We fit and maintain arm prostheses, and we build our own devices for long trials with wearers.
We need a left five-fingered myoelectric prosthetic hand on a below-elbow socket.

1. Ten a year, each socket made from a scan. It is a middle-priced product: good bought drives are fine, luxury is not.
2. On the first wearer's scan the limb ends 131 mm behind the place of the wrist joint. The elbow's condyles are 65 to 70 mm wide and must carry the arm without a harness.
3. From wrist joint to longest fingertip at most 210 mm. The palm is at most 95 mm broad at the knuckles.
4. At most 750 g on the arm.
5. It must wrap, pinch and hold a key sideways, and hold a hen's egg, 55 by 43 mm, unbroken. Grips are chosen on our hip unit, and the hand must take them up by itself.
6. Payload 0.5 kg in a wrap grip. Each digit presses with 3 N at the middle of its tip's palm side, continuously.
7. Each digit goes from open to shut within 1 s.
8. The other hand sets the wrist, at least 25° each way. It then holds 2 N·m.
9. Two forearm muscles give the signals. The hip unit supplies 6 V, 33 W at most, by a two-pole plug, and settings by a three-pole plug. Its stop switch cuts the power. A light grip must survive that, and the other hand must still be able to pull any digit open.
10. A sudden snag on a finger may cost a cheap part, not the finger.
11. Dry indoor use, with household dust.
12. One technician with hand tools must be able to change whatever wears, without breaking bonded parts.
13. A small printing and machining shop makes it. It has no production tooling, only small tools that it can cut itself.

**Design reasoning**

**What has to be carried**

The 0.5 kg payload weighs 5 N. Held 100 mm from the wrist, with the hand's own weight, it gives about 0.7 N·m. That is well inside the 2 N·m that the wrist must hold. The harder demand is 3 N at every fingertip. On a straight finger that force has its longest levers, so I size the drives there.

**Where the drives go**

A suitable bought linear servo has a 42 mm case, 70 N rated and 100 N at its 1 A limit, and 20 mm of stroke at 20 mm/s. With its tail, its rod out and the tendon's cap it needs 80 mm. Between the wrist block and the rear of the knuckles the palm has 57 mm. Smaller motors in the palm would fit, but would give up force. The limb ends 131 mm behind the wrist, so a frame from 36 to 126 mm holds five of these servos. Three lie side by side on the palm side of a deck, and two flank a web behind it.

A motor could also wind its tendon on a drum, but a slack tendon can then jump its turns. With a rod nothing is wound: a slack tendon only bows in its lane.

Each 0.7 mm Vectran tendon runs in a lined steel sheath from a hollow tensioner in the wrist yoke, across the wrist's own axis, to its digit. Setting the wrist therefore hardly changes the grip.

**One pull, three joints**

The tendon turns the first joint on a drum of 10 mm radius. A curl of 90° takes 15.7 mm of rod, or 0.79 s. A single tendon over all three joints would wrap well, but the angle of the tip would then depend on the contact, and a pinch needs two tips that meet at a known place. So two crossed cords couple the joints. The radii are 5.5 to 5.5 mm and 3 to 4.5 mm, which gives 90° at the middle joint and 60° at the last. An elastic over the back opens the finger and keeps the cords taut.

Of the four fingers the little one has the worst sheath, with about 4 rad of bends. Friction leaves e^(−0.06 × 4) × 0.92 for the pins = 0.72. Then 70 N × 0.72 × 10 mm, less 94 N·mm for the elastic, is 0.41 N·m. The three coupled levers to the middle of its pad's palm side add up to 127 mm, so it presses with 3.2 N. The index gives 3.4 N. The thumb's tendon works on an effective 16.6 mm, gives 0.71 N·m and presses with 3.9 N.

The servo's steep screw holds 45 N without current and runs back under more. That keeps a light grip, and a nearly straight index opens at about 3.5 N.

For a snag, one nylon M2 screw holds each tendon's cap to its rod. In double shear, 2 × 1.9 mm² × 57 MPa is about 220 N, or some 20 N at a nearly straight fingertip. The cord then sees at most 220 / 0.72 = 305 N, against its 600 N.

**A thumb that changes plane**

A fixed thumb can pinch but can't also hold a key, and a hand-set one would need the other hand. So a micro servo in the palm swings the thumb through 130° by a cord loop, from a spool of 9 mm radius to a pulley of 10.8 mm radius. The flexor tendon passes along the swing axis, through a hollow axle in two ball bearings, so pulling it doesn't turn the thumb. The servo gives 0.17 × 1.2 × 0.95 = 0.19 N·m rated, enough to set the plane. A lug on the swivel takes knocks at both ends of the swing.

The tip pads run from the palm side round on to the end, so that index and thumb meet rubber to rubber. A force sensor lies under the pad on the web between thumb and index. Each actuator stops at the force asked, which is what spares the egg.

**A wrist that stays put**

A wrist motor would cost mass and current, and a detent would allow only steps. I use friction. Six disc springs clamp the yoke's lower ear between two phenolic washers with 445 N. At a friction of 0.3, 445 × 0.3 × 2 × 11.5 mm is 3.1 N·m. After 0.4 mm of wear the springs still give 345 N, or 2.4 N·m. Glued washers couldn't be changed, so the hub's square runs through both and turns them with the hand. A lug between two posts ends the range at 30° each way. The upper pivot only guides: 0.7 N·m over the 43 mm between the ears is 16 N, and I allow 50 N for jolts.

**What ten a year asks of the shapes**

Frames, bones, shells and socket are PA12, printed in powder, which needs no tool and suits a socket that changes with each wearer. Pin bores are reamed, and moving prints get 0.3 mm between them. Pieces with cord grooves are tumbled, because a rough groove would fray the cord. Inside each finger a bone carries the loads, and a shell slides over it and is bonded.

The black joint covers are nitrile rubber from small two-part moulds, and the pads are laser-cut from sheet. Hinge pins are turned stainless steel with a knurl under the head, so one cheek grips the pin and the tongue turns on it. The palm frame ties four knuckle sockets, the thumb's seat and the wrist block together.

The socket is 3 mm thick over a 2 mm liner, and bolts to the frame with four M3 screws. Pads in its wings stand 60 mm apart above the condyles, which are 5 to 10 mm wider. The liner is held by double-sided tape and peels out with these pads; glued in, it couldn't be changed.

**Leads**

One board in the forearm fuses each actuator and reads two electrodes. The conduit's fittings at the wrist are fixed to the forearm. One short tube runs on into the hand, where its end slides freely under the back cover, and the thin cores cross the joint in loops of slack. The supply cable and one electrode lead are tied to bars, and the data lead has a strain-relief bush.

**Building and changing**

Each digit is pinned and strung on the bench, then screwed to the palm frame. Yoke, actuators and board go on the drive frame. The hand goes into the yoke without its covers, so the sheaths can be led in plain sight. The tendons are crimped and capped next; then come the covers and the socket.

Six screws reopen the drive bay. Worn coupling cords come out through their stops' pockets. On a finger the second pocket lies under a grip pad that peels off, so no bonded shell is broken. M2 set screws trim these cords. The wrist's lower friction washer comes off with the hub. For the upper one the hand must leave the yoke, and the tendons' crimped stops must be cut off, so it is changed together with the tendons.

**Against the brief**

The changes asked for below under snag and service aren't in the model that follows: the first holds up its release to any wearer, the second its release for long trials.

- Fit: met on the scan; the liner's end face stands at 131 mm. The hold on the condyles is to be tested.
- Size: met, 190 mm to the fingertip and about 86 mm across the palm.
- Mass: estimated at 630 g, to be weighed.
- Grips and egg: to be tested.
- Payload: four fingers press with about 13 N. Two rubber faces at a friction of 0.5 hold 13 N against 5 N. To be tested.
- Fingertip force: not yet shown. I calculate, at the middle of every pad's palm side, 3.2 N at the least with the wrist nearly straight and about 3.1 N with it fully bent; the margin is thin, and sheath friction is to be tested. If it exceeds 0.06, a stronger actuator may be needed. Pressing 3 N also takes more than the 45 N that a screw holds without current, so the motors' heat in the closed bay must be calculated. At the extreme end of a straight little finger it falls to 2.7 N.
- Speed: met, 0.79 s at the actuator's rated speed.
- Wrist: range met, 30°. Torque 2.4 N·m when worn, if the friction of 0.3 holds; to be tested.
- Supply: met, 5.2 A or 31 W, provided that the thumb isn't swung while its actuator pulls. The two- and three-pole plugs are as asked.
- Power off, and snag: to be tested, above all with the fingers tightly curled. Missed sideways: a finger bears about 10 N there, and no cheap part gives way first. Missed backward too: a fully open finger bears on its joints' stops, which bypass the nylon screw. The bones must be stronger, and a cheap part at the knuckle must yield before them but hold the key grip's 8 N; both have to be worked out and tested, and may cost mass.
- Dust: the covers keep dirt from the joint faces, but nothing is sealed. Wear by dust, and life in long trials, aren't shown: an endurance run must set the intervals for changing cords and sheaths.
- Service: met for tendons, coupling cords, elastics, grip pads, the wrist's friction washers and the socket's liner. Missed for the digits' outer joint covers, which lie under bonded shells. The knuckles' covers and the thumb's gaiter are glued too, and need an adhesive that peels. The shells must be screwed to their bones, clamping the outer covers without glue; room for these screws has to be worked out.
- Tooling: met; only the small rubber moulds are needed, which the shop can cut itself.
- Cost: not costed; the parts list must be priced before release.

Some weak spots stay open. The thumb's base stands in the index's plane, so the index's last quarter of travel ends on it; how thin a handle it still wraps is to be tested. A key grip gives an estimated 8 N, too little for a stiff lock or zip; whether that is enough, you have yet to say. Sideways a finger bears only about 10 N, and no cheap part yields when an open one is forced backward; those two I don't accept.

design.py (build123d, millimetres) builds the pieces and their assembly, and ends with product, the parts list, where each made piece names the folder of its shop programs. Its other words: bodies: what moves as one, the first standing still; joins: how the copies of a body hold; joints: a tree, each at 0 in the pose drawn; stops: copies that meet at the end of a range; couples: gears, screws, belts and cables; cables: drawn only; order: each copy with the way it comes from, and how far; show: about six seconds of the product at work; stands: false if it is held, hung or bolted down; mounted: what a wall, door or bench holds; yearly: how many are made in a year; spec: the ratings, loads, sizes and flows of such a product; drives: what moves each axis; tools: tool points with their payload. Part 1 of 5:

FILE: design.py
"""Five-fingered myoelectric prosthetic hand, left, on a below-elbow socket.

The forearm lies along +Y, the thumb side is up, the back of the hand faces +X.
A link of a digit has its origin on its first pin: X runs to the tip, Y to the back, Z along the pin.
"""
import math
from collections import namedtuple
from functools import cache
from itertools import pairwise

from build123d import *


# ---------------------------------------------------------------- pose
ARM_HEIGHT = 110
WRIST_FLEX, WRIST_RANGE = 8, 30
Finger = namedtuple("Finger", "name x y z length mcp pip dip")
FINGER_PITCH, INDEX_Z = 19.5, 3.5
PROXIMAL_LONG, PROXIMAL_SHORT, MIDDLE_LENGTH, TIP_LENGTH = 55, 44, 26, 22
FINGERS = [
    Finger("index", -0.5, -86.5, INDEX_Z, PROXIMAL_LONG, 45, 50, 20),
    Finger("middle", 0.5, -87, INDEX_Z - FINGER_PITCH, PROXIMAL_LONG, 42, 52, 19),
    Finger("ring", -0.5, -86, INDEX_Z - 2 * FINGER_PITCH, PROXIMAL_LONG, 58, 60, 32),
    Finger("little", -5, -85, INDEX_Z - 3 * FINGER_PITCH, PROXIMAL_SHORT, 84, 84, 47),
]
SWIVEL_X, SWIVEL_Y, SWIVEL_Z, SWIVEL_DROOP = -36.5, -48, 5, 10
CMC_OFFSET, METACARPAL_LENGTH, THUMB_PROXIMAL, THUMB_TIP = 7, 23, 39, 26
THUMB_CMC, THUMB_MCP, THUMB_IP = 15, 20, 69
FINGER_TRAVEL, THUMB_TRAVEL, THUMB_SHUT, SWIVEL_RANGE = 90, 45, 0.55, (-50, 80)

# ---------------------------------------------------------------- digit joints
# radius and half width over the cover, edge radius, tail, flank below the pin, root of the fork's slot, angles open and shut;
# the tongue's radius and width; the radius of the tendon on the tongue's drum, of the leaving coupling cord on the fork's boss, and of the arriving one on the tongue's sheave;
# the cheek that carries the boss (the sheave lies on the other flank), and the angle at which drum and sheave begin
Knuckle = namedtuple("Knuckle", "radius half edge tail rim root open shut tongue width drum boss sheave side lobe")
MCP = Knuckle(13.5, 8.1, 5.5, 15, 7, 9, 0, 90, 6, 7, 10, 5.5, 0, 1, 260)
PIP = Knuckle(9.6, 8, 6.5, 20, 3, 7, 0, 100, 3.5, 7, 0, 3, 5.5, -1, 250)
DIP = Knuckle(8, 7, 5.5, 11, 2.4, 6, -10, 60, 3.5, 6, 0, 0, 4.5, 1, 238)
THUMB_KNUCKLE = Knuckle(9.6, 8, 6.5, 11, 3, 7, -12, 46, 4.5, 7, 7, 5.8, 4.5, 1, 225)
THUMB_JOINT = Knuckle(9.6, 8, 6.5, 15, 3, 7, 20, 106, 3.5, 7, 0, 0, 4, -1, 262)
PROXIMAL_COLLAR = PIP._replace(radius=10)  # a proximal shell slides on over the next cover, and stops on this
PLAY, SLIP, BOND, PRESS, LEAD_IN = 0.3, 0.2, 0.05, 0.08, 0.3  # printed pieces that move, and that push together; a glue line under rubber; a press fit; a chamfer
COVER_WALL, COVER_NOTCH, NOTCH_DRAFT = 1, 5.2, 4
PIN_HOLE, PIN_D, PIN_KNURL, PIN_CHAMFER, PIN_HEAD_D, PIN_HEAD = 3, 2.95, 2.6, 0.25, 4.8, 0.8  # the knurl bites in one cheek, the rest runs free
PIN_LONG, PIN_SHORT, PIN_THUMB = 13.6, 11.6, 15.6
CORD_D, CORD_BORE, CORD_HOLE, CORD_LANE, REBATE, FLANK = 0.7, 2, 1.2, 1.2, 1.5, 0.8  # a way that the cord never touches, a hole under its stop, its groove
DRUM_FLANK, DRUM_RIM = 1.5, 0.4  # a drum is a V from rim to rim, which leads a slack tendon back into its groove
CORD_RIM, RIM_CROWN = 0.5, 0.4  # the rim that keeps a coupling cord on its boss or sheave: its height, and its crown, which is half as wide as its foot
CORD_STOP, TENDON_STOP, STOP_WALL = 2.6, 3.4, 1  # pockets for the brass stops that are crimped on the cords' ends
# An M2 set screw trims each coupling cord: it bows the cord aside in a narrow bay, where the cord stands still. Its oval point and its grip in the thread that it forms spare the cord and keep the setting.
# The screw's place behind the pin, the way that it pushes (1: from the palm side), and the slope at which the cord goes on to its stop
Trimmer = namedtuple("Trimmer", "at push slope")
TRIMMERS = {MCP: Trimmer(11.2, -1, 0), PIP: Trimmer(9.6, 1, 54), THUMB_KNUCKLE: Trimmer(10.4, 1, 0), None: Trimmer(11.3, 1, 0)}  # the last is the swivel's
TRIM_LENGTH, TRIM_POINT, TRIM_KEY, TRIM_SPAN, TRIM_POST, TRIM_SET, TRIM_TRAVEL = 5, 0.45, 0.9, 2.8, 1.5, 1.5, 2.6  # from its setting it lets out 0.6 of cord, and takes up 1.1
PIP_STOP_MOUTH, STOP_MOUTH_D = (-23.5, -2), 3.2  # that stop's pocket opens under the proximal grip pad: along and across the link
ELASTIC_CORD, ELASTIC_D, ELASTIC_BORE, KNOT_D = 2, 1.7, 2.6, 5  # slack, and as stretched
SHEATH_D, SHEATH_SEAT, FERRULE_D, FERRULE_LENGTH, FERRULE_FLOOR, FERRULE_BOSS = 2.2, 2.3, 3.5, 4, 0.6, 6.4
COLLAR_LENGTH, COLLAR_SLIM, SHAFT_WIDTH, SHAFT_WALL = 5, 0.7, 7, 0.9
PLUG_LENGTH, PLUG_DEPTH, PLUG_WIDTH, KNOT_ROOM, TIP_COLLAR, MIDDLE_COLLAR = 12.5, 12.8, 7, 4.5, 1.2, 12
TENON_LENGTH, TENON_LOW, TENON_HIGH, TENON_WIDTH = 12, -3.5, 6.5, 9

# ---------------------------------------------------------------- digit shells
# rows: place along the link, palm side, back, half width, fullness
PROXIMAL_ROWS = [(0, -14.8, 16.2, 9.5, 4.4), (0.16, -13.6, 15, 9.5, 4.1), (0.32, -11.7, 12.3, 9.3, 3.4), (0.48, -10.9, 11, 9.15, 3), (0.72, -10.8, 10.8, 9.15, 2.9), (1, -10.8, 10.8, 9.2, 2.9)]
MIDDLE_ROWS = [(0, -10.9, 11, 9.35, 3.1), (0.45, -10.6, 10.6, 9, 3), (1, -9.1, 9.1, 8.1, 3)]
TIP_ROWS = [(0, -9.3, 9.3, 8.3, 3.1), (0.33, -9.1, 9.1, 8.2, 3), (0.58, -8.2, 8.3, 7.9, 3), (0.78, -6.8, 7.1, 7.1, 2.8), (0.91, -4.8, 5.3, 5.4, 2.4), (0.98, -2.2, 3, 2.8, 2.1), (1, -0.4, 1.2, 0.9, 2)]
THUMB_ROWS = [(0, -11, 11.2, 9.5, 3.3), (0.5, -10.9, 11, 9.3, 3), (1, -10.9, 11, 9.4, 3)]
THUMB_TIP_ROWS = [(0, -11, 11, 9.4, 3), (0.35, -10.6, 10.6, 9.2, 2.9), (0.6, -9.2, 9, 8.5, 2.7), (0.79, -7.2, 7.2, 7.2, 2.5), (0.92, -4.8, 5, 5.1, 2.2), (0.98, -2.2, 2.8, 2.7, 2), (1, -0.4, 1.2, 0.9, 2)]
# side outlines (along, across, corner radius), from the palm side to the back
MCP_MOUTH = [(16, -16, 0), (13, -8.5, 2), (2, -8.5, 2), (2, 17, 0)]
PIP_MOUTH = [(16, -13, 0), (2, -1.2, 3), (2, 3, 4), (8.5, 13, 0)]
DIP_MOUTH = [(7.5, -12, 0), (2, -2.6, 3), (2, 12, 0)]
THUMB_MOUTH = [(7, -13, 0), (2, -3, 3), (2, 13, 0)]
PIP_END = [(-16.5, -13, 0), (-1.5, -0.6, 1.2), (-7.5, 1.2, 2), (-7.5, 5, 3), (-13, 13, 0)]
DIP_END = [(-8, -12, 0), (-3, -2.5, 3), (-3, 3, 3), (-7, 12, 0)]
THUMB_END = [(-17, -13, 0), (-12, -8, 4), (-12, 13, 0)]
# notches in the backs of the shells: depth from the pin, half width
PIP_NOTCH, PIP_MOUTH_NOTCH, DIP_NOTCH, DIP_MOUTH_NOTCH, THUMB_MOUTH_NOTCH = (17.5, 7.6), (10.5, 7.2), (9.5, 6.4), (7.5, 6.2), (9.5, 7.2)
MOUTH_CORNER = 3  # of a proximal shell at the knuckle, seen from the back
PAD_SHEET = 1
SIDE_PAD = [(-7.5, 4.6, 4), (-7.5, -3, 3), (-3.5, -6.2, 3), (7, -6.2, 4.5), (7, 4.6, 4.5)]
GRIP_PAD, SMALL_PAD = (13, 9, 4), (5.5, 9, 2.5)  # length, width, corner
MIDDLE_SIDE_SEAT = Pos(13.5, 0, 8.4) * Rot(0, 3, 0)
TIP_SIDE_SEAT = Pos(12.3, 0.6, 7.4) * Rot(0, 6, 0)
# A tip's pad runs from its palm side round on to its end. The ends of the thumb's and the index's pad meet face to face in a pinch: palm length, end length, width, corner, radius and angle of the bend
TIP_PAD_PALM, TIP_PAD_END, TIP_PAD_WIDTH, TIP_PAD_CORNER, TIP_PAD_R, TIP_PAD_BEND = 9.5, 6, 8, 2.9, 3.5, 55
TIP_GRIP_SEAT = Pos(16.3, -7.4, 0) * Rot(0, 0, 12) * Rot(90, 0, 0)
THUMB_GRIP_SEAT = Pos(22, -6.6, 0) * Rot(0, 0, 22) * Rot(90, 0, 0)
TIP_END_SEAT = Pos(0, 0, -TIP_PAD_R) * Rot(0, TIP_PAD_BEND, 0) * Pos(0, 0, TIP_PAD_R)
MIDDLE_GRIP_SEAT = Pos(16.3, -10.2, 0) * Rot(0, 0, 5) * Rot(90, 0, 0)
THENAR_GRIP_SEAT = Pos(13.2, -10.4, -1.6) * Rot(90, 0, 0)
PROXIMAL_GRIP_DEPTH, THUMB_GRIP_AT, LAND_RIM = 10.9, 15.5, 0.4

# ---------------------------------------------------------------- thumb base
KNOB_R, KNOB_TOP, KNOB_FOOT, KNOB_EDGE, CHEEK_TOP = 6.5, 11.5, 8, 4.5, 7
DISC_R, DISC_WIDTH, CMC_ARM, CMC_BOSS, CMC_ELASTIC, ELASTIC_SHIFT = 8.8, 6, 8, 5.5, 5, 1.7  # the elastic runs beside the tendon's groove
RING_R, RING_WIRE, RING_HEIGHT, RING_ARC = 12.5, 2.2, 9.4, (-105, 60)
SHELF_ARC, SHELF_R, CRESCENT_R, LEDGE_ARC, LEDGE = 50, 13.5, 10.1, (-80, 56), (6.4, 8.5)
CMC_LEVEL = -(DISC_WIDTH / 2 + PLAY + CORD_LANE / 2)  # of the coupling cord, in the upper cheek
CMC_OPEN, CMC_SHUT, CMC_STOP_R = -11, 37, 9.6  # the shelf's flanks meet the neck and the chin
PULLEY_R, PULLEY_RIM, PULLEY_FRONT, PULLEY_WIDTH, PULLEY_KNOT = 10.8, 11.5, 9.5, 3.5, 2.4
# A lug on the pulley, in a notch under the block, ends the thumb's swing. 40 N on the open thumb's tip press it with 15 MPa, and bend it with 19
SWING_LUG_R, SWING_LUG_ARC, SWING_LUG_DEPTH, SWING_LUG_ROOT, SWING_NOTCH_AT = (9.2, 12.4), 32, 6.5, 0.9, -147
SHOULDER, SHOULDER_EDGE = (-8.3, 9, 0.3), 3.5  # the swivel is full from its pulley to the knob: x0, x1, front
NECK_IN, NECK_BRIDGE, CHIN, SLOT_ROOT, CMC_ANCHOR = -5, 2.5, (2, -8.2), 9.1, 8.2
BEARING_BORE, BEARING_OD, BEARING_WIDTH, BEARING_INNER, BEARING_GAP = 10, 15, 4, 11.6, 1.2  # 6700
BLOCK_R, BLOCK_FOOT, BLOCK_SEAT, BLOCK_SCREWS, BLOCK_SCREW_Y, BLOCK_PILOT = 12.7, 33, 4, (13.5, 28.5), 5.5, (5.4, 2)
BLOCK_FLOAT = 0.6  # the near pilot locates the block; the far one only clocks it, in a slot that is so much longer than wide
BLOCK_CROWN, BLOCK_HEEL, BLOCK_TOE = [(-5, 11.6, 0), (0.5, 14.2, 10), (10.7, 14.7, 1.5), (10.7, BLOCK_SEAT, 0), (0, BLOCK_SEAT, 0)], 14, 10  # it rises to the back cover; the heights of its foot
BLOCK_ANKLE, BLOCK_SOLE = 10.3, 12  # where the foot starts, clear of the palm plate's rim, and its width; it bears a knock on the thumb's stops, and keeps its full height to the near screw
BLOCK_SLOT = (2, 9.2, 2.4, 4.4, 10)  # across the block's crown: x0, x1, y0 and y1 from its front, floor
BLOCK_FRONT = PULLEY_FRONT + PULLEY_WIDTH + 0.5
BLOCK_LENGTH = 2 * BEARING_WIDTH + BEARING_GAP
STUB_D, STUB_END = 9.97, BLOCK_FRONT + BLOCK_LENGTH + 0.1  # the axle screw seats on the stub, and leaves the bearings end play
AXLE_HEAD_D, AXLE_HEAD, AXLE_SHANK, AXLE_SLOT, AXLE_MOUTH, AXLE_SEAT = 11.4, 1.5, 6.4, (1, 0.6), 0.5, 2.5  # the mouth is flared to lead the sheath in
PIN_SEAT_DEPTH = PIN_THUMB + 1.5

# ---------------------------------------------------------------- back of the hand
# sections (x, z) at each y, from the back over the thumb side and the palm to the little finger
HAND_RINGS = {
    -1: [(18, -5), (16.5, 9), (10, 22), (0, 27), (-10, 23), (-16.5, 12), (-18.5, 0), (-19, -13), (-15, -27), (-1, -35), (12, -28), (17, -17)],
    -14: [(18.5, -6), (17, 9), (10, 21.5), (-3, 25.5), (-19, 20.5), (-30, 8), (-27, -4), (-22, -16), (-17, -30), (-2, -37.5), (11.5, -30), (17, -18)],
    -27: [(19, -9), (17, 8), (9, 20), (-10, 23.5), (-34, 20), (-49, 6), (-38, -9), (-25, -21), (-18, -36), (-2, -44), (11, -36), (17, -23)],
    -40: [(19, -12), (17, 6), (9, 18), (-11, 22.5), (-33, 20), (-46, 5), (-37, -12), (-26, -28), (-19, -46), (-3, -55), (10, -46), (17, -30)],
    -54: [(19, -16), (17, 4), (9, 16.5), (-8, 20.5), (-25, 18), (-35, 5), (-30, -13), (-26, -33), (-19, -56), (-5, -65), (8.5, -55.5), (16.5, -37)],
    -68: [(18.5, -20), (16.5, 2), (10, 14.5), (-4, 18), (-21, 15.5), (-28, 4), (-26.5, -14), (-24.5, -35), (-19, -60), (-5, -67), (9.6, -61), (16.3, -41)],
    -84: [(17.5, -20), (15.5, 2), (10.5, 13.5), (-2, 16.5), (-17, 14.5), (-24, 3), (-23, -14), (-22, -36), (-19, -60), (-5, -67.4), (10.6, -62.6), (16.3, -41)],
}
HAND_WALL, PANEL_RISE, PANEL_SEAM = 1.7, 0.4, (0.7, 0.4)  # the seam round the raised panel: width, depth
# the rim of both hand covers, seen from the back (y, z, radius)
HAND_RIM = [(-10.5, 32, 0), (-10, 16, 8), (-4, 3, 2), (-12.8, 0, 2), (-12.8, -11, 5), (-6, -21, 3), (-15.5, -27, 3), (-15.5, -72, 0), (-69, -72, 0), (-71.5, -62, 4), (-81.5, -53, 5),
            (-79.5, -45, 3), (-81, -35, 12), (-80.5, -26, 8), (-79, -16, 12), (-81, -6, 12), (-81.5, 6, 8), (-77, 15, 6), (-77, 32, 0)]
# what the back cover takes, seen along the hand (x, z, radius); the palm plate takes the rest
BACK_PART = [(30, 40, 0), (-26.5, 40, 0), (-26.5, 13, 0), (-9, 13, 2), (-9, -80, 0), (30, -80, 0)]
THUMB_WINDOW = [(-70, -25, 0), (-23, -25, 4), (-26.5, -50, 20), (-26.5, -90, 0), (-70, -90, 0)]
THUMB_POCKET_R, WINDOW_LOW, PALM_START, PALM_END = 13.2, -16, -12, -70.5
# The palm plate's edge is left blunt where it runs out at a flat angle: along its wrist rim (x, z, radius), and round the end of the sheath's notch (x, z, diameter); the depth of both cuts
RIM_LAND, NOTCH_LAND, LAND_DEPTH = [(-22, 13.5, 0), (-24.5, 9, 10), (-25.5, 5, 0), (-20, 5, 0), (-20, 13.5, 0)], (-33.8, 3, 5.2), 8
WEB_AT, WEB_REACH, WEB_HEIGHT, WEB_THICK = (-27, -66.8, -6), 13.5, 17, 6.6  # the web between thumb and index
SILL_WALL, SILL_LOW, SILL_FACE = 4, -32, -21.5  # under the web and the thumb's window the palm plate is thicker inside: its wall, its lower edge, and its face on the nearest post
BACK_PANEL = [(-33, 16.2, 4), (-50, 14.6, 30), (-60.5, 10.5, 7), (-56.8, -7, 60), (-54, -42, 5), (-27.5, -30, 8), (-30.8, -3, 60)]
BACK_SCREWS, BACK_PEG, BACK_PEG_D = [(-27, -14), (-54.5, -27), (-38, -32)], (-53, 7), 3  # (y, z); the thumb stands before the peg, where no driver reaches
PALM_SCREWS = [(-20, -27.5, -15), (-52, -51.5, -15), (-66.8, -28.6, SILL_FACE), (-17.5, 9, -27)]  # (y, z, x of the post's top)
PALM_PAD_SEAT, PALM_PAD = Pos(-34.9, -70, -5) * Rot(0, 0, -20) * Rot(90, 0, 0), (24, 11, 5)  # on the web, where a grasped thing comes to rest
SENSOR_D, SENSOR_THICK, SENSOR_WAY, SENSOR_WAY_D = 10, 0.5, (-5.5, -3.2), 3  # its lead's way through the web: along the pad, and under it

# ---------------------------------------------------------------- palm frame
CARPAL_R, CARPAL_LOW, CARPAL_HIGH, CARPAL_EDGE = 15, -24, 13, 4
CARPAL_HOLE = (26, -18.7, 2, 3)  # a small blind hole in the block's flank: angle, height, diameter, depth
# the sheaths' way through the wrist's axis, seen from the thumb side and from the back
TUNNEL = [(-11, 16, 0), (-4.5, 0, 12), (-18, -9, 0), (-18, -17, 0), (3, -17, 0), (3.5, 0, 20), (11, 16, 0)]
TUNNEL_SIDE = [(-18, -20.5, 0), (-4, -11.2, 6), (6, -11.2, 6), (17, -19.5, 0), (17, 9, 0), (4, 2.4, 6), (-4, 2.4, 6), (-18, 4.5, 0)]
# Its rear mouth flares, with round lips, by all that the sheaths swing through: seen from the thumb side, and its half section about the axis
TUNNEL_MOUTH = [(-18, -1, 0), (-12.2, 8.9, 2), (-4.9, 2.8, 8), (-4.9, -4, 0), (3.4, -4, 0), (3.4, 2, 8), (13.4, 7.2, 2), (17, -1, 0), (17, 17, 0), (-18, 17, 0)]
TUNNEL_FUNNEL = [(0, -11.2), (4, -11.2), (10.5, -16.5), (17, -16.5), (17, 7), (9, 7), (4, 2.4), (0, 2.4)]
TUNNEL_LEVELS = (-1.9, -4.2, -6.5, -8.8, 0.4)  # of the index's, middle, ring and little finger's and the thumb's sheath
SHEATH_HEADINGS, THUMB_SHEATH = [(-0.15, -1, -0.1), (0.1, -1, -0.15), (-0.35, -1, -0.25), (0.3, -1, -0.28), (-0.1, -1, -0.1)], [((-24, -13.2, 2.5), (-1, -0.15, 0.15)), ((-33, -16.5, 4.2), (-1, -0.9, 0.25))]
SHEATH_ROOM = ((12, 39, -3), 8)  # behind the thumb's axle: its far end, and its diameter
INLET_WINDOW = (20.5, -29, 10, -7.4, 5.8)  # the conduit's elbow stands still in it as the hand turns: radius, angle, half angle, floor, height
INLET_LAND = 11.5  # the wedge between that window and the tunnel ends blunt, at this radius
FAN_X, FAN_THICK = 5, 3
FAN = [(-8, 11, 0), (-66, 10, 0), (-66, -54, 0), (-58, -54, 3), (-26, -31, 10), (-8, -22, 0)]
FAN_WINDOWS = [(-37, -3, 10, 8), (-37, -23, 10, 9), (-55, -9, 8, 12)]  # y, z, length, height
RAY_ROOTS, RAY_ROOT_Y, RAY_D = (7, -3, -12, -19), -12, (9, 7.5, 9)
SOCKET_WALL, SOCKET_CHEEK, SOCKET_FLOOR, CROSS_BEAM = 3, 3.2, 1.5, (-2, 6, -69.5, -59)  # the beam ties the four sockets together: x0, x1, y0, y1
MOUTH_DEPTH, MOUTH_LENGTH = 12, 4.5  # a forked collar at each socket's mouth, which the sheath is laid into
# An arch closes the palm beside the index's knuckle, over its sheath and the driver's way to the servo. Its tenon carries the end of the palm plate's web, which a grasped thing presses on
ARCH_FOOT, WEB_TENON_END, WEB_TENON = 2.5, -32, (8, 4.4, 5.5)  # the tenon's length, width and height
INDEX_WEB, INDEX_WEB_Y = [(-4.5, 6.5, 0), (-18.5, 6.5, 1.5), (-18.5, ARCH_FOOT, 1), (-30, ARCH_FOOT, 0), (-30, 11, 0), (-4.5, 11, 0)], (-71, -63.5)
BULKHEAD_THICK, BULKHEAD = 4.5, [(7, 10, 0), (-20, 10, 3), (-20, -29, 3), (-11, -45, 4), (7, -45, 4)]
GUIDE_D, GUIDES = 2.8, [(-6.4, 1.4, 0.3), (-7.3, -14.5, -0.1), (-7.3, -29, -0.35), (-10.4, -39.5, -0.7)]  # x, z and slope; each flares both ways
HAND_SERVO_X, HAND_SERVO_Z = -16.5, -4
THENAR_DEPTH, THENAR_FRONT, THENAR_WIDTH = 8, 2.6, 10
THENAR_GUSSET, GUSSET_THICK = [(-20, -23, 0), (6, -23, 0), (6, -8, 0), (-10, -8, 0)], 4  # ties the thumb's seat to the carpal block
# two keyed couplings part the hand lead from the servo and the sensor: width, height, the socket's length, the plug's, its nose
COUPLING = (6, 4, 7, 5, 4)
SERVO_COUPLING, SENSOR_COUPLING = Pos(-4, -45, 12) * Rot(0, -90, 0) * Rot(0, 0, -90), Pos(-20, -54, -35.5) * Rot(-90, 0, 0) * Rot(0, 0, -90)

# ---------------------------------------------------------------- wrist
EAR_THICK, EAR_GAP, TOP_EAR_R, BOTTOM_EAR_R = 4.2, 0.8, 9.5, 14
BUSH_BORE, BUSH_SEAT, BUSH_LENGTH, BUSH_FLANGE_D, BUSH_FLANGE = 6, 8, 4, 10, 0.8
BUSH_OD = BUSH_SEAT + PRESS
# The clamp: six stainless disc springs face to face, 5.7 high when free, press with the force of one: 445 N, and 345 N after 0.4 of wear.
# Two faces at a radius of 11.5 and a friction of 0.3 hold 3.1 N m when new, and 2.4 N m when worn
WASHER_OD, WASHER_BORE, WASHER_SHEET = 27, 18.5, 1
DISC_SPRING, DISC_SPRINGS, DISC_FITTED, CLAMP_LENGTH = (12, 5.2, 0.6), 6, 0.7, 16  # DIN 2093: outside, bore, thickness
HUB_SEAT, HUB_D, HUB_FLANGE, HUB_SQUARE, HUB_KEY, HUB_WEAR, HUB_FLOOR, HUB_BORE, HUB_HOLE = 18, 17.9, 2, 15, 4, 0.6, 3.5, 12.5, 5.5  # its square keys it and both washers to the hand
HUB_LENGTH = 2 * WASHER_SHEET + EAR_THICK + HUB_KEY
CLAMP_NUT, CLAMP_NUT_Z = (8, 2.5), -15.3  # ISO 4035 M5, slid into the carpal block from behind
PIVOT_HEAD_D, PIVOT_HEAD, PIVOT_SLOT = 8, 2.4, (1, 1.2)
PIVOT_D, PIVOT_THREAD_LENGTH, PIVOT_SINK, PIVOT_PLAY = 5.94, 6, 3.5, 0.2  # the journal stands in the carpal block, so its thread isn't bent
PIVOT_JOURNAL = PIVOT_SINK + EAR_GAP + EAR_THICK + BUSH_FLANGE + PIVOT_PLAY
STOP_R, STOP_ARC, STOP_HEIGHT, STOP_POSTS = 18.5, 14, 5.5, (20, 38)  # a lug on the carpal block, between two posts on the yoke's floor, and the arcs of these
YOKE_ROWS = [(3, -13, 14.5, -29, 17), (14, -17, 17.5, -30.5, 19), (25, -18, 18.3, -30.5, 19.5), (36, -18, 18.3, -30, 19)]  # y, x0, x1, z0, z1
YOKE_END, YOKE_BULKHEAD, YOKE_INSIDE, YOKE_CORNER, YOKE_OPEN = 36, 4, 14.5, 7, -9.5
RAIL = ((12.5, 7, -25), (20, 36, -23), 7)
YOKE_SCREWS = [(-5, 1.3), (-5, -12.3), (5, 9.8), (5, -20.8)]
# A window over one rear tensioner and under the other, in which a 5.5 spanner swings 35 degrees: its front, and its outline about the tensioner
SPANNER_FRONT, SPANNER_ROOM = 24, [(-14.5, -6.3, 0), (6.3, -6.3, 5), (6.3, 4, 5), (2.5, 11, 0), (2.5, 30, 0), (-14.5, 30, 0)]
SPIGOT_AT, SPIGOT_D, SPIGOT_LENGTH = (2.5, -5.5), 7, 2

# ---------------------------------------------------------------- drives
# micro servo: 23 x 12 case, lug holes 28 apart, round horn
SERVO_LENGTH, SERVO_WIDTH, SERVO_BELOW, SERVO_ABOVE, SERVO_TOWER, SERVO_OFFSET = 23, 12, 16, 6.5, 10.5, 5.5
LUG_SPAN, LUG_HOLES, LUG_THICK = 32, 28, 2.5
HORN_D, HORN_LOW, HORN_HIGH, HORN_HOLES, HORN_THREAD, SPLINE_D = 14, 11.5, 14, 5, 2, 4.8
LUG_BOSS = 7.8  # nylon under each lug screw
SPOOL_R, SPOOL_RIM, SPOOL_LOW, SPOOL_HIGH, SPOOL_GROOVE = 9, 9.8, 11.3, 15.5, 13
CLEAT_AT, CLEAT_NECK, CLEAT_HEAD = 5.2, (3, 1), (4.4, 0.8)
SERVO_STALL, SERVO_RATED, SERVO_SPEED, LOOP_YIELD = 0.35, 0.17, 295, 0.95  # N m, N m, degrees a second under load; what the cord loop and the bearings leave
# micro linear servo: a 22 x 12 case, round on the motor's side, the rod 6 from its foot. Without current its steep lead screw holds 45 N, and runs back under more
CASE_LENGTH, CASE_WIDTH, CASE_HEIGHT, CASE_FOOT, NOSE_D, NOSE_LENGTH, TAIL_LENGTH, TAIL_THICK = 42, 12, 22, 6, 8, 3, 7, 4
ROD_D, ROD_LENGTH, ROD_TIP, ROD_HOME, ROD_STROKE, ROD_OPEN = 5, 34, 2.2, 5.6, 20, 18  # its tapped eye stands 5.6 out when it is run in, and 18 more when the digit is open
# A cap on each rod shuts the tendon's stop in. One nylon screw holds it, and shears on both sides at 220 N: 17 to 21 N at a fingertip, which cords, stops and bones bear
CAP_D, CAP_BORE, CAP_SKIRT, CAP_NOSE_D, CAP_WALL, CAP_HOLE, STOP_LENGTH = 8, 5.1, 2.5, 4.4, 0.9, 2.1, 2.5
CAP_SEAT = ROD_TIP + 0.1
CAP_FLOOR = CAP_SEAT + STOP_LENGTH
M2, M2_PITCH, M2_HEAD_D, M2_HEAD = 2, 0.4, 4, 1.6
ROD_TURNS = (-60, 0, 0, 0, 0)  # the index's screw leans to the back, clear of the shell's posts
ACTUATOR_RATED, ACTUATOR_PEAK, ACTUATOR_SPEED = 70, 100, 20  # N, N at its 1 A limit, mm a second
SHEATH_FRICTION, PIN_YIELD, ELASTIC_PULL = 0.06, 0.92, (4, 6.5)  # braid in PTFE; what the three pins leave; N with the digit open and shut
BAY_FRONT, BAY_PITCH, BAY_Z, BAY_WALL, BAY_RIB, BAY_HATCH = 70, 13.6, -5.5, 5, 2, 10
INDEX_WINDOW, RING_WINDOW, DRIVER_SLOT = (50.7, 6.5), -24, (57.5, 5)  # for the crimping pliers: end and sill over the index's lane, lintel under the ring finger's; for the driver: end, width
DECK_X, DECK_THICK, WEB_WIDTH, DECK_FLANGE = 1, 3, 6, 2.7
BAY_BACK = DECK_X + DECK_THICK + SLIP + CASE_WIDTH / 2
FRAME_BACK, FRAME_LOW, FRAME_HIGH, FRAME_CORNER, FRAME_WALL, FRAME_SIDE, FRAME_FLANGE, FRAME_END = 18.3, -30, 16, 9, 3, 2, 5, 126
RAIL_REACH, RAIL_WIDTH = 14, 4.5  # a rail under each long edge of the board
TENSIONER_THREAD, TENSIONER_PITCH, TENSIONER_SHANK, TENSIONER_RELIEF, TENSIONER_CHAMFER = 3, 0.5, 8, (2.3, 1), 0.35
TENSIONER_HEAD, TENSIONER_BORE, TENSIONER_SEAT, TENSIONER_OUT = 4, 1.2, 3, 2.5  # 3 of take-up is left
NUT_FLATS, NUT_THICK = 5.5, 1.5  # ISO 4035 M3; the tensioner's head has the same flats
FLANGE_AT, FLANGE_D, FLANGE_PCD, FLANGE_PASSAGE = (2, -3), 46, 36, 16  # the socket's coupling: four M3 on a 36 circle
BOARD_AT, BOARD_SIZE, BOARD_THICK, BOARD_HOLES = (19.3, 99, BAY_Z), (42, 32), 1.2, [(-18, 0), (18, 0)]
# JST ZH headers of three poles for the actuators, four for the electrodes and five for the hand; a PicoBlade for the data lead; and the supply's flat Pico-Lock header, which faces the wrist
HEADER_PITCH, ACTUATOR_HEADER = 4.8, (-6.4, -4)
HEADERS = {**{name: (ACTUATOR_HEADER[0] + k * HEADER_PITCH, ACTUATOR_HEADER[1]) for k, name in enumerate(("thumb", "index", "ring", "little", "middle"))},
           "hand": (-12.5, 8.6), "data": (18.2, -8.5), "extensor": (17.6, 10.2), "flexor": (12.8, 10.2)}
SUPPLY_HEADER, SUPPLY_MOUTH = (-16.5, -9.4), 3.5

# ---------------------------------------------------------------- fittings at the wrist
BARREL_AT, BARREL_TILT, BARREL_R, BARREL_LENGTH, BARREL_EDGE = (24.3, 37, -8.5), 5, 6.7, 32, 2
CLIP_DROP, CLIP_IN, CLIP_R, CLIP_MOUTH, SUPPLY_D, BARREL_BORE, BARREL_SCREWS = 9.5, 1.6, 4.2, 3, 3.5, 4.2, (14, 20.5)
PLUG_D, PLUG_SEAT, PLUG_NUT_D, PLUG_OUT, PLUG_IN, PLUG_NUT, PLUG_THREAD = 7, 7.2, 8.2, 20, 8, 6, (6, 0.5, 4)  # the coupling's thread: diameter, pitch, length
TUBE_D, TUBE_BORE, RISER_LENGTH, BRANCH_LENGTH, FITTING_D, FITTING_ARM, FITTING_BORE, BARB_D, BARB_LENGTH = 4, 2.5, 12, 12.5, 3.6, 2.5, 2.2, 3, 3
BOOT_R, TEE_TURN, ELBOW_TURN, LEAD_D, FLAT_LEAD, CORE_D = 12, 20, -16, 3, 1, 0.6
SUPPLY_STRAIGHT, SUPPLY_BEND_R, SUPPLY_DROOP = 21, 11, 8  # the supply cable leaves its clip toward the hand, and turns back
TIE_BAR, TIE_BAND, TIE_GAP, LEAD_TIE = (3.5, 2), (2.5, 0.9), 2.3, (1, 47)  # the supply cable and the electrode's lead are each tied to a bar
THUMB_CONDUIT = [(12.5, -2.5, 15.5), (5.5, -11, 19), (-1, -18, 18.5)]
# The leads' ways, by their corners: in the hand, and round the frame to the board. The last stretch of each is a flat ribbon of all its cores
SERVO_LOOP, SERVO_LEAD = [(-3, -27, 16), (3, -34, 15), (8.5, -41, 13)], [(-14, -45, 12), (-16.5, -61.75, 11)]
SENSOR_LOOP, SENSOR_LEAD = [(2.5, -7, -4), (1, -17, -3.5), (-3, -24, -4.5), (-13, -28, -13), (-18, -35, -29), (-20, -43, -35.5)], [(-20, -63.3, -35.5), (-19, -63, -24.5), (-20.5, -69, -22), (-22, -71, -10.5)]
LEAD_HEIGHT, FLEXOR_END = 28, (7, 86, 24)
BOARD_LEADS = {"index": [(BAY_BACK, 116, 13.5), (22.5, 116, 15), (26.5, 99, 12), (LEAD_HEIGHT, 97.4, 0)],
               "middle": [(-15, 119.5, BAY_Z), (-13, 119.5, -32), (12, 119.5, -32.5), (26.5, 120, -25), (LEAD_HEIGHT + 1.2, 112.5, -19)],
               "ring": [(BAY_BACK, 117.5, -24.5), (22, 118.5, -28), (25, 108, -22), (LEAD_HEIGHT, 102.2, -16.5)],
               "little": [(-15, 116, -19.1), (-13, 116, -31), (6, 116, -33), (17, 105, -31.5), (25.5, 105, -24), (LEAD_HEIGHT, 107, -17)],
               "thumb": [(-15, 116, 8.1), (-14, 116, 19), (10, 113, 21.5), (22, 102, 16.5), (27, 94, 7), (LEAD_HEIGHT, 92.6, -2)],
               "hand": [(24.5, 74, -11.7), (LEAD_HEIGHT, 80, -3)], "data": [(15.6, 114, -26.5), (23.5, 114, -23.8), (LEAD_HEIGHT, 117.2, -19.5)],
               "flexor": [(15, 100, 25), (25, 110, 19), (LEAD_HEIGHT, 111.8, 11)], "extensor": [(LEAD_HEIGHT + 1, 124, -3)]}

# ---------------------------------------------------------------- forearm shell, lower cover, socket
# rows: y, x0, x1, z0, z1
FOREARM_ROWS = [(4, -20, 24, -34, 27), (28, -22, 26.5, -35, 26), (52, -23.5, 28, -36, 27), (76, -25, 30, -36.5, 29), (102, -28, 33, -37.5, 33), (130, -30, 35.5, -39, 35.5), (160, -31, 38, -41, 36)]
FOREARM_FULLNESS, FOREARM_WALL = (2.6, 2.2, 3.2, 2.3), 1.7  # quadrants, from the back over the top
SHELL_SIDE = [(8.5, 45, 0), (8.5, 22, 2), (18, 21, 3), (25, 14.5, 6), (57, 3.4, 40), (102, -20, 30), (144, -27, 12), (147.5, 5, 60), (147.5, 45, 0)]
SHELL_TOP = [(-10.5, 8, 5), (-14.6, 37, 40), (-19, 62, 40), (-18.6, 88, 40), (-12.5, 122, 60), (-4, 160, 0), (50, 160, 0), (50, 8, 0)]
SHELL_SCREWS = [((1, 17, 26.5), 90), ((12.3, 54, 26), 73), ((20.4, 54, 21.4), 46)]  # place, lean from the back
LOWER_FRONT, LOWER_END, LOWER_BAY, LOWER_CORNER = 14, 142, (5, 74), (124, 22)
DATA_HOLE, GRIP_HOLE, GRIP_FLANGE, GRIP_BARB, GRIP_SINK = ((20, 114, -33.3), -57), 6.4, (8.5, 1.5), (7.2, 1.8), 0.6  # the data lead's strain-relief bush
LOWER_SCREWS = [((DECK_X, 60, -36.1), -90), ((DECK_X, 104, -37.6), -90), ((-29.5, 123, -3), 180)]
SHELL_LEAN, SHELL_PEG_Y, SHELL_PEG_D, SHELL_PEG = 51, 122.5, 4, (21.5, 27)  # the way the shell goes on, and the peg that locates its far end
SOCKET_ROWS = [(126, -22.5, 26.5, -30, 24), (140, -26.5, 31, -35.5, 30.5), (156, -29.5, 35.3, -39.5, 33.7), (176, -36, 39.5, -48.5, 38.5), (198, -41, 41, -53.5, 41), (222, -42.5, 41.5, -54.5, 41.5), (248, -43, 42, -55, 42)]
SOCKET_FULLNESS, SOCKET_THICK, LINER_THICK = (2.4, 2.2, 2.4, 2.45), 3, 2
# trim lines, seen through both wings: y, and the distance toward the crook of the elbow
SOCKET_TRIM = [(120, -70, 0), (190, -70, 0), (184, -27, 10), (232, -12, 14), (238, 6, 12), (216, 25, 24), (168, 34, 20), (150, 50, 0), (120, 50, 0)]
CROOK_LAND = ((195, 3), (24, 20.5))  # an oval that leaves the rim blunt at the crook of the elbow: its middle and half axes, along the arm and across it
LINER_TRIM = [(120, -70, 0), (174, -70, 0), (174, -20, 10), (226, -8, 10), (231, 5, 10), (218, 30, 30), (198, 50, 0), (120, 50, 0)]
ELBOW_PAD = [(178, -70, 0), (178, -28, 2), (194, -28, 8), (212, -46, 14), (212, -70, 0)]
WINGS = Plane((0, 0, 0), (0, 1, 0), (1, 0, 1))
# A pad in each wing closes in above the elbow's condyles, which are 65 to 70 wide, and carries the arm: its place on the trim lines' plane, the gap between the two, a pad's radius and depth
CONDYLE_AT, CONDYLE_GAP, CONDYLE_PAD = (218, 3, -5), 60, (11, 16)
ELECTRODE = (18, 14, 8.5, 1.5)  # length, width, height, flange: the contacts stand 1.5 proud of the liner
ELECTRODE_SEATS = [Pos(31.2, 140, -3) * Rot(0, 0, -15) * Rot(0, 90, 0), Pos(-33.8, 166, -4) * Rot(0, 0, 18) * Rot(0, -90, 0)]

# ---------------------------------------------------------------- fasteners
SCREW_D, SCREW_PILOT, SCREW_CLEAR, SCREW_HEAD_D, SCREW_HEAD, SCREW_SINK_D, BOSS_D = 2.2, 1.7, 2.4, 4.2, 1.8, 4.6, 6.6
SEAT_DEPTH, SEAT_THICK = 1.9, 1.6
INSERT_M3, INSERT_M5 = (3, 4, 4), (5, 6, 6)  # thread, outside, length
M3_CLEAR, M3_SINK_D = 3.6, 6.8  # ISO 273 coarse: the spigots locate yoke and socket
SUNK, M5_PITCH, M5_CHAMFER, M5_RELIEF = 0.04, 0.8, 0.5, (3.8, 1.4)
EGG_LIFT = 105
EGG_AT, EGG_TURN, EGG_LENGTH, EGG_WIDTH = (-55.8, -89.3, -2), 5, 55, 43

ARM = Pos(0, 0, ARM_HEIGHT)
HAND = ARM * Rot(0, 0, -WRIST_FLEX)
SWIVEL, SWING_MIDDLE = Pos(SWIVEL_X, SWIVEL_Y, SWIVEL_Z), sum(SWIVEL_RANGE) / 2
BARREL = Pos(*BARREL_AT) * Rot(-BARREL_TILT, 0, 0)
HAND_SERVO = Pos(HAND_SERVO_X, SWIVEL_Y + PULLEY_FRONT + PULLEY_WIDTH / 2 - SPOOL_GROOVE, HAND_SERVO_Z) * Plane((0, 0, 0), (0, 0, -1), (0, 1, 0)).location
# The actuators of index, middle, ring, little finger and thumb: three stand on the deck's palm side, two on the flanks of the web behind it
BAY = [Plane((BAY_BACK, BAY_FRONT, BAY_Z + lane * (WEB_WIDTH / 2 + CASE_FOOT)), (0, 0, lane), (0, -1, 0)).location if behind else
       Plane((DECK_X - CASE_FOOT, BAY_FRONT, BAY_Z + lane * BAY_PITCH), (-1, 0, 0), (0, -1, 0)).location for behind, lane in ((True, 1), (False, 0), (True, -1), (False, -1), (False, 1))]
TAIL_SEAT = Pos(TAIL_THICK / 2, 0, -CASE_LENGTH - TAIL_LENGTH / 2) * Rot(0, 90, 0)
TENSIONER_SEATS = [seat * Pos(0, 0, BAY_FRONT - YOKE_END + YOKE_BULKHEAD) for seat in BAY]
LUG_SEATS = [Pos(SERVO_OFFSET + way * LUG_HOLES / 2, 0) for way in (-1, 1)]
PEG_SEAT = Pos(FLANGE_AT[0], SHELL_PEG_Y, FLANGE_AT[1]) * Rot(0, 90 - SHELL_LEAN, 0)
DATA_SEAT = Pos(*DATA_HOLE[0]) * Rot(0, 90 - DATA_HOLE[1], 0) * Pos(0, 0, -GRIP_SINK)
LEAD_TIE_SEAT = Pos(*LEAD_TIE, FRAME_HIGH + TIE_GAP + TIE_BAR[1] + SUPPLY_D / 2)
LEAD_CROSSING = ((-25, YOKE_END - 0.5, 16.5), (LEAD_TIE[0], YOKE_END - 0.5, LEAD_TIE_SEAT.position.Z))  # the electrode's lead passes under the forearm shell's rim
SUPPLY_TIE_SEAT = Pos(-CLIP_IN, BARREL_LENGTH + 1.6, -CLIP_DROP) * Rot(0, 180, 0)
SUPPLY_BEND = Pos(-CLIP_IN, -SUPPLY_STRAIGHT, -CLIP_DROP) * Rot(0, SUPPLY_DROOP, 0) * Pos(SUPPLY_BEND_R, 0)
TO_PULLEY = Vector(SWIVEL_X - HAND_SERVO_X, 0, SWIVEL_Z - HAND_SERVO_Z)
BOARD = Plane(BOARD_AT, (0, 1, 0), (1, 0, 0)).location
FLANGE_SCREWS = [(FLANGE_AT[0] + FLANGE_PCD / 2 * math.cos(a), FLANGE_AT[1] + FLANGE_PCD / 2 * math.sin(a)) for a in (math.radians(45 + 90 * k) for k in range(4))]
CUT, KEEP = Mode.SUBTRACT, Mode.INTERSECT
UP = (Align.CENTER, Align.CENTER, Align.MIN)


# ================================================================ shape helpers
def outline(corners, plane=Plane.XY, grow=0):
    """A face through corners (u, v, radius), grown all round."""
    points, runs = [Vector(u, v) for u, v, _ in corners], []
    hand = math.copysign(1, sum(a.cross(b).Z for a, b in zip(points, points[1:] + points[:1])))
    for k, (p, (_, _, r)) in enumerate(zip(points, corners)):
        a, b = (points[k - 1] - p).normalized(), (points[(k + 1) % len(points)] - p).normalized()
        half, inward, convex = math.radians(a.get_angle(b)) / 2, (a + b).normalized(), hand * math.copysign(1, b.cross(a).Z)
        room = 0.49 * min((points[k - 1] - p).length, (points[(k + 1) % len(points)] - p).length)
        p, r = p - inward * (convex * grow / math.sin(half)), min(r, room * math.tan(half)) + convex * grow if r else 0
        runs.append([p + a * (r / math.tan(half)), p + inward * (r / math.sin(half) - r), p + b * (r / math.tan(half))] if r > 0 else [p])
    edges = []
    for run, after in zip(runs, runs[1:] + runs[:1]):
        if len(run) > 1:
            edges.append(Edge.make_three_point_arc(*run))
        edges.append(Edge.make_line(run[-1], after[0]))
    return plane * Face(Wire(edges))


def prism(corners, plane=Plane.XY, start=-300, end=300, grow=0):
    """That outline, drawn along the plane's normal."""
    return Solid.extrude(outline(corners, plane.offset(start), grow), plane.z_dir * (end - start))


def oblong(u0, u1, v0, v1, r=0):
    return [(u0, v0, r), (u1, v0, r), (u1, v1, r), (u0, v1, r)]


def brick(x0, x1, y0, y1, z0, z1):
    return Solid.make_box(x1 - x0, y1 - y0, z1 - z0, Plane((x0, y0, z0)))


def rod(a, b, d):
    way = Vector(b) - Vector(a)
    return Solid.make_cylinder(d / 2, way.length, Plane(a, z_dir=way))


def seat_bore(mouth, end, d):
    """A bore for a fit, with a lead-in at its mouth."""
    way = Vector(end) - Vector(mouth)
    return rod(mouth, end, d) + Solid.make_cone(d / 2 + LEAD_IN, d / 2, LEAD_IN, Plane(mouth, z_dir=way))


def peg(seat, d, z0, z1):
    """A cylinder on a seat's own axis."""
    return Solid.make_cylinder(d / 2, z1 - z0, Plane(seat).offset(z0))


def across_y(corners, y0, y1, grow=0):
    """An outline in (x, z), from y0 to y1."""
    return prism(corners, Plane.XZ, -y1, -y0, grow)


def oval(u0, u1, v0, v1, fullness, count=20):
    """Points round a section: fullness 2 is an ellipse, 4 nearly square; one number, or one for each quadrant."""
    points = []
    for k in range(count):
        n = fullness[4 * k // count] if isinstance(fullness, tuple) else fullness
        c, s = math.cos(2 * math.pi * k / count), math.sin(2 * math.pi * k / count)
        r = (abs(c) ** n + abs(s) ** n) ** (-1 / n)
        points.append(((u0 + u1 + (u1 - u0) * c * r) / 2, (v0 + v1 + (v1 - v0) * s * r) / 2))
    return points


def skin(rings):
    """A smooth solid through rings of points."""
    wires = []
    for ring in rings:
        count = len(ring) // 2
        way = lambda k: ((ring[(k + 1) % len(ring)] - ring[k - 1]) * 8 - ring[(k + 2) % len(ring)] + ring[k - 2]) / 12
        wires.append(Wire([Edge.make_spline((ring + ring[:1])[k:k + count + 1], [way(k), way((k + count) % len(ring))], parameters=list(range(count + 1)), scale=False) for k in (0, count)]))
    return Solid.make_loft(wires)


def inset(rings, wall):
    """Rings that lie across Y, moved in by a wall measured square to the skin."""
    moved = []
    for i, ring in enumerate(rings):
        before, after, middle = rings[max(i - 1, 0)], rings[min(i + 1, len(rings) - 1)], sum(ring, Vector()) / len(ring)
        moved.append([])
        for k, p in enumerate(ring):
            at = lambda step: ring[(k + step) % len(ring)]
            normal = ((at(1) - at(-1)) * 8 - at(2) + at(-2)).cross(after[k] - before[k]).normalized()
            flat = Vector(normal.X, 0, normal.Z)
            moved[-1].append(p - flat * (math.copysign(1, flat.dot(p - middle)) * wall / flat.length ** 2))
    return moved


def limb_rings(rows, fullness):
    return [[Vector(x, y, z) for x, z in oval(*sizes, fullness)] for y, *sizes in rows]


def digit_skin(rows, length):
    return skin([[Vector(share * length, -y, z) for y, z in oval(-back, -palm, -half, half, n, 24)] for share, palm, back, half, n in rows])


@cache
def hand_skin(wall=0):
    return skin(inset([[Vector(x, y, z) for x, z in ring[9:] + ring[:9]] for y, ring in HAND_RINGS.items()], wall))


@cache
def forearm_skin(wall=0):
    return skin(inset(limb_rings(FOREARM_ROWS, FOREARM_FULLNESS), wall))

@cache
def socket_skin(wall=0):
    rings = inset(limb_rings(SOCKET_ROWS, SOCKET_FULLNESS), wall)
    return skin(rings) - brick(-60, 60, 0, FRAME_END + wall, -60, 60) if wall else skin(rings)


def radial_seat(place, lean):
    """A screw's seat on the forearm's skin, its axis pointing outward."""
    return Pos(*place) * Rot(0, 90 - lean, 0)


# ================================================================ digits
def barrel(joint, grow, tail):
    """A knuckle: round about its pin, with a straight tail toward the wrist."""
    radius, length = joint.radius + grow, tail + 2 * joint.radius
    with BuildPart() as part:
        with BuildSketch():
            with Locations((-length / 2, 0)):
                SlotCenterToCenter(length, 2 * radius)
        extrude(amount=joint.half + grow, both=True)
        fillet(part.edges().filter_by(Plane.XY), joint.edge + grow)
        split(bisect_by=Plane.YZ.offset(-tail), keep=Keep.TOP)
    return part.part


def swept_room(joint):
    """What the knuckle before a link takes up when the joint is shut."""
    return Rot(0, 0, joint.shut) * barrel(joint, PLAY, 30)


def tongue_slot(joint, roof):
    """The slot that the next tongue swings in. Its roof is the stop against overextension."""
    rise = math.tan(math.radians(1 - joint.open))
    return [(-joint.root, -20, 0), (20, -20, 0), (20, roof + 20 * rise, 0), (0, roof, 0), (-joint.root, roof, 2)]


def bore_section(joint, grow):
    return oblong(-joint.radius - grow, joint.radius + grow, -joint.half - grow, joint.half + grow, joint.edge + grow)


def elastic_line(joint):
    return joint.tongue + ELASTIC_CORD / 2


def boss_level(joint):
    """How far to the side the coupling cord lies that leaves this joint."""
    return joint.side * (joint.width / 2 + PLAY + CORD_LANE / 2)


def sheave_level(joint):
    """How far to the side the one lies that arrives."""
    return -joint.side * (joint.width / 2 - REBATE + CORD_D * 0.7)


def groove_level(level):
    """On its boss a cord steps out from that level, behind the rim."""
    return level + math.copysign(RIM_CROWN, level)


def crossing(boss, sheave, length):
    """The slant of a coupling cord, from the back of one joint to the palm side of the next."""
    return math.degrees(math.asin((boss + sheave) / length))


def polar(radius, angle, z=0):
    return Vector(radius, 0, z).rotate(Axis.Z, angle)


def coupling_bore(boss, level, far, length, skip):
    """The straight way of a coupling cord through a bone. The cord is a tangent to boss and sheave, so it keeps its place in the bone, and rubs nowhere."""
    slant = crossing(boss, far.sheave, length)
    start, stop = polar(boss, 90 - slant, groove_level(level)), polar(far.sheave, 270 - slant, sheave_level(far)) + Vector(length, 0)
    return rod(start + (stop - start).normalized() * skip, stop - (stop - start).normalized() * 3, CORD_BORE)


def cord_rim(radius, face, inward):
    """The rim on the open face of a boss or sheave. It keeps the coupling cord out of the gap between tongue and cheek."""
    root, crown, foot = radius - CORD_D / 2, face + inward * RIM_CROWN, face + 2 * inward * RIM_CROWN
    return turned((0, face), (root + CORD_RIM, face), (root + CORD_RIM, crown), (root, foot), (0, foot))


def boss_recess(boss, level, corners):
    """What is taken out of a cheek round the boss that its coupling cord rolls on."""
    side = math.copysign(1, level)
    face, floor = level - side * CORD_LANE / 2, groove_level(level) + side * CORD_LANE / 2
    return prism(corners, Plane.XY, *sorted((face, floor))) - rod((0, 0, -20), (0, 0, 20), 2 * boss - CORD_D) - cord_rim(boss, face, side)


def boss_lane(joint):
    """All that the cord sweeps as the joint shuts, and its lane back to the slot's root."""
    low, high, last = joint.boss - CORD_LANE / 2, joint.boss + CORD_LANE / 2, polar(20, -joint.shut - 20)
    return [(-joint.root, low, 0), (0, low, 0), (0, 0, 0), (last.X, last.Y, 0), (20, last.Y, 0), (20, high, 0), (-joint.root, high, 0)]


def cord_line(joint):
    """The line of the coupling cord behind a boss, at its trimmer: Y is the way that the screw pushes."""
    boss, level = (joint.boss, boss_level(joint)) if joint else (CMC_BOSS, CMC_LEVEL)
    return Pos(-TRIMMERS[joint].at, boss, level) * Rot(90 - 90 * TRIMMERS[joint].push, 0, 0)


def stop_seat(joint):
    """Where that cord's stop bears. X is the way that the cord pulls."""
    slope = TRIMMERS[joint].slope
    return cord_line(joint) * Pos(-TRIM_SPAN, 0) * Rot(0, 0, slope) * Pos(-STOP_WALL - (TRIM_POST if slope else 0), 0)


def trim_seat(joint):
    """The top of the set screw, as it is set."""
    return cord_line(joint) * Pos(0, TRIM_SET - CORD_D / 2 - TRIM_LENGTH) * Rot(90, 0, 0)


def cord_anchor(joint, mouth):
    """Behind a boss: the trimmer's bay between two rounded posts, its screw's hole, a short way on, and the pocket of the cord's stop, out to its mouth."""
    side, deep, line, seat = CORD_HOLE / 2, TRIM_TRAVEL + CORD_D / 2, cord_line(joint), stop_seat(joint)
    (x0, y0, _), (x1, y1, _) = ((line.inverse() * seat * Pos(-0.5, way * side)).position for way in (-1, 1))
    corner = side * math.tan(math.radians(TRIMMERS[joint].slope / 2))
    bay = [(x0, y0, 0), *[(corner - TRIM_SPAN, -side, TRIM_POST)] * bool(corner), (2 * TRIM_SPAN, -side, 0), (2 * TRIM_SPAN, side, 0), (TRIM_SPAN - side, side, TRIM_POST),
           (M2 / 2, deep, 0), (-M2 / 2, deep, 0), *[(side - TRIM_SPAN, side, TRIM_POST)] * (not corner), (x1, y1, 0)]
    return [line * prism(bay, Plane.XY, -side, side), line * rod((0, -TRIM_LENGTH, 0), (0, deep, 0), SCREW_PILOT), line * rod((0, -TRIM_LENGTH + side, 0), (0, -20, 0), M2 + SLIP),
            rod(seat.position, mouth, CORD_STOP)]


def behind_stop(joint, length):
    return (stop_seat(joint) * Pos(-length, 0)).position


def pip_stop_mouth():
    """Just outside the proximal shell."""
    along, across = PIP_STOP_MOUTH
    return Vector(along, -PROXIMAL_GRIP_DEPTH, across) + (Vector(along, -PROXIMAL_GRIP_DEPTH, across) - stop_seat(PIP).position).normalized() * STOP_MOUTH_D


def fork(joint, wall=COVER_WALL + BOND):
    """A bone's head: slot, pin hole, room for the next tongue's drum, the boss of the coupling cord, and a groove for the elastic."""
    slot = joint.width / 2 + PLAY
    with BuildPart() as part:
        add(barrel(joint, -wall, joint.tail))
        extrude(outline(tongue_slot(joint, joint.tongue + PLAY)), slot, both=True, mode=CUT)
        if joint.drum:
            extrude(sector(1, joint.drum + DRUM_FLANK + PLAY, joint.lobe - joint.shut - 5, 270), slot, both=True, mode=CUT)
        if joint.boss:
            add(boss_recess(joint.boss, boss_level(joint), boss_lane(joint)), mode=CUT)
        add([seat_bore((0, 0, side * (joint.half - wall)), (0, 0, 0), PIN_HOLE) for side in (-1, 1)], mode=CUT)
        top = 20 if wall else joint.tongue + ELASTIC_BORE
        extrude(outline([(-joint.tail, joint.tongue - 0.1, 0), (0, joint.tongue - 0.1, 0), (20, -joint.tongue, 0), (20, top, 0), (-joint.tail, top, 0)]), ELASTIC_BORE / 2 + 0.1, both=True, mode=CUT)
    return part.part


def tongue(joint):
    """The near end of a bone. Its palm side is a lobe, with a groove for the tendon and a rebate for the coupling cord; each cord ends in a pocket in its back."""
    lobe, half, flank = joint.drum + DRUM_FLANK if joint.drum else joint.sheave + FLANK, joint.width / 2, -joint.side
    with BuildPart() as part:
        with BuildSketch():
            Circle(joint.tongue)
            Rectangle(joint.radius + 1, 2 * joint.tongue, align=(Align.MIN, Align.CENTER))
            add(sector(1, lobe, joint.lobe, 360))
        extrude(amount=half, both=True)
        chamfer(part.edges().filter_by(Plane.XY).filter_by(lambda e: e.center().X < joint.radius), LEAD_IN)
        Hole(PIN_HOLE / 2)
        if joint.drum:
            add(cord_groove(joint.drum, -CORD_LANE / 2, CORD_LANE / 2, 1.5), mode=CUT)
            mouth = half - DRUM_RIM
            add(turned((joint.drum, -CORD_LANE / 2), (lobe, -mouth), (lobe + 1, -mouth), (lobe + 1, mouth), (lobe, mouth), (joint.drum, CORD_LANE / 2)) & brick(-20, 20, -20, -joint.tongue, -20, 20), mode=CUT)
            add(rod((joint.drum, 1.5, 0), (joint.drum, joint.tongue + 1, 0), TENDON_STOP), mode=CUT)
        if joint.sheave:
            add(cord_groove(joint.sheave, *sorted((flank * (half - REBATE), flank * half)), 1) - cord_rim(joint.sheave, flank * half, -flank), mode=CUT)
            add(brick(joint.sheave - CORD_STOP / 2, joint.sheave + CORD_STOP / 2, 1, joint.tongue + 1, *sorted((flank * (half - CORD_STOP + PLAY), flank * half))), mode=CUT)
    return part.part


def cord_groove(radius, z0, z1, end):
    """Round the palm side of a tongue, and up its front to the stop's pocket."""
    root = radius - CORD_D / 2
    way = [(-20, 0, 0), (-20, -20, 0), (root + CORD_LANE, -20, 0), (root + CORD_LANE, end, 0), (root - 0.1, end, 0), (root - 0.1, 0, 0)]
    return prism(way, Plane.XY, z0, z1) - rod((0, 0, -20), (0, 0, 20), 2 * root)


def elastic_bore(near, height, end):
    """The elastic's way from the back of one tongue, to that height at the end of the shaft."""
    start, stop = Vector(near.radius + PLAY, near.tongue + ELASTIC_BORE / 2 + BOND), Vector(end, height)
    return rod(start - (stop - start).normalized() * 4, stop + (stop - start).normalized() * 0.5, ELASTIC_BORE)


def collar_section(joint, grow=0):
    half = joint.half - COLLAR_SLIM + grow
    return oblong(-joint.radius - grow, joint.radius + grow, -half, half, joint.edge + grow)


def collar(joint, carried, end):
    """The collar that carries a shell, cut back to clear the knuckle before it."""
    return prism(collar_section(carried), Plane.YZ, 0.55 * joint.radius if joint is not MCP else 0.8 * joint.radius, end) - swept_room(joint)


def bone(near, far, length, carried, collar_end, flush=False):
    """A phalanx: tongue and collar, a tapering shaft that coupling cord and elastic pass through, and the next joint's fork."""
    tail = length - far.tail
    deep, shallow = (min(joint.tongue + ELASTIC_BORE + SHAFT_WALL, PIP.radius - 0.5) for joint in (near, far))
    with BuildPart() as part:
        add(collar(near, carried, collar_end))
        if flush:  # a short collar ends level with the shaft on the palm side, where the knuckle's room would leave only a fin
            split(bisect_by=Plane.XZ.offset(deep), keep=Keep.BOTTOM)
        extrude(outline([(collar_end - 1, deep, 0), (tail, shallow, 0), (tail, -shallow, 0), (collar_end - 1, -deep, 0)]), SHAFT_WIDTH / 2, both=True)
        add(Pos(length, 0) * fork(far))
        add(elastic_bore(near, far.tongue + ELASTIC_BORE / 2, tail + 0.5), mode=CUT)
        add(tongue(near))
        add(coupling_bore(near.boss, boss_level(near), far, length, near.radius - 3), mode=CUT)
        if far.boss:
            add([Pos(length, 0) * way for way in cord_anchor(far, pip_stop_mouth())], mode=CUT)
    return part.part


def plug_section(grow=0):
    return oblong(-PLUG_DEPTH / 2 - grow, PLUG_DEPTH / 2 + grow, -PLUG_WIDTH / 2 - grow, PLUG_WIDTH / 2 + grow, 2.5 + grow)


def plug_end(joint):
    return PLUG_LENGTH + joint.radius - DIP.radius


def end_bone(joint):
    """The last phalanx: the elastic passes through its plug and is knotted behind it."""
    with BuildPart() as part:
        add(prism(plug_section(), Plane.YZ, joint.radius + 0.5, plug_end(joint)))
        chamfer(part.faces().sort_by(Axis.X)[-1].edges(), LEAD_IN)
        add(swept_room(joint), mode=CUT)
        add(collar(joint, joint, joint.radius + TIP_COLLAR))
        add(elastic_bore(joint, PLUG_DEPTH / 2 - SHAFT_WALL - ELASTIC_BORE / 2, plug_end(joint)), mode=CUT)
        add(tongue(joint))
    return part.part
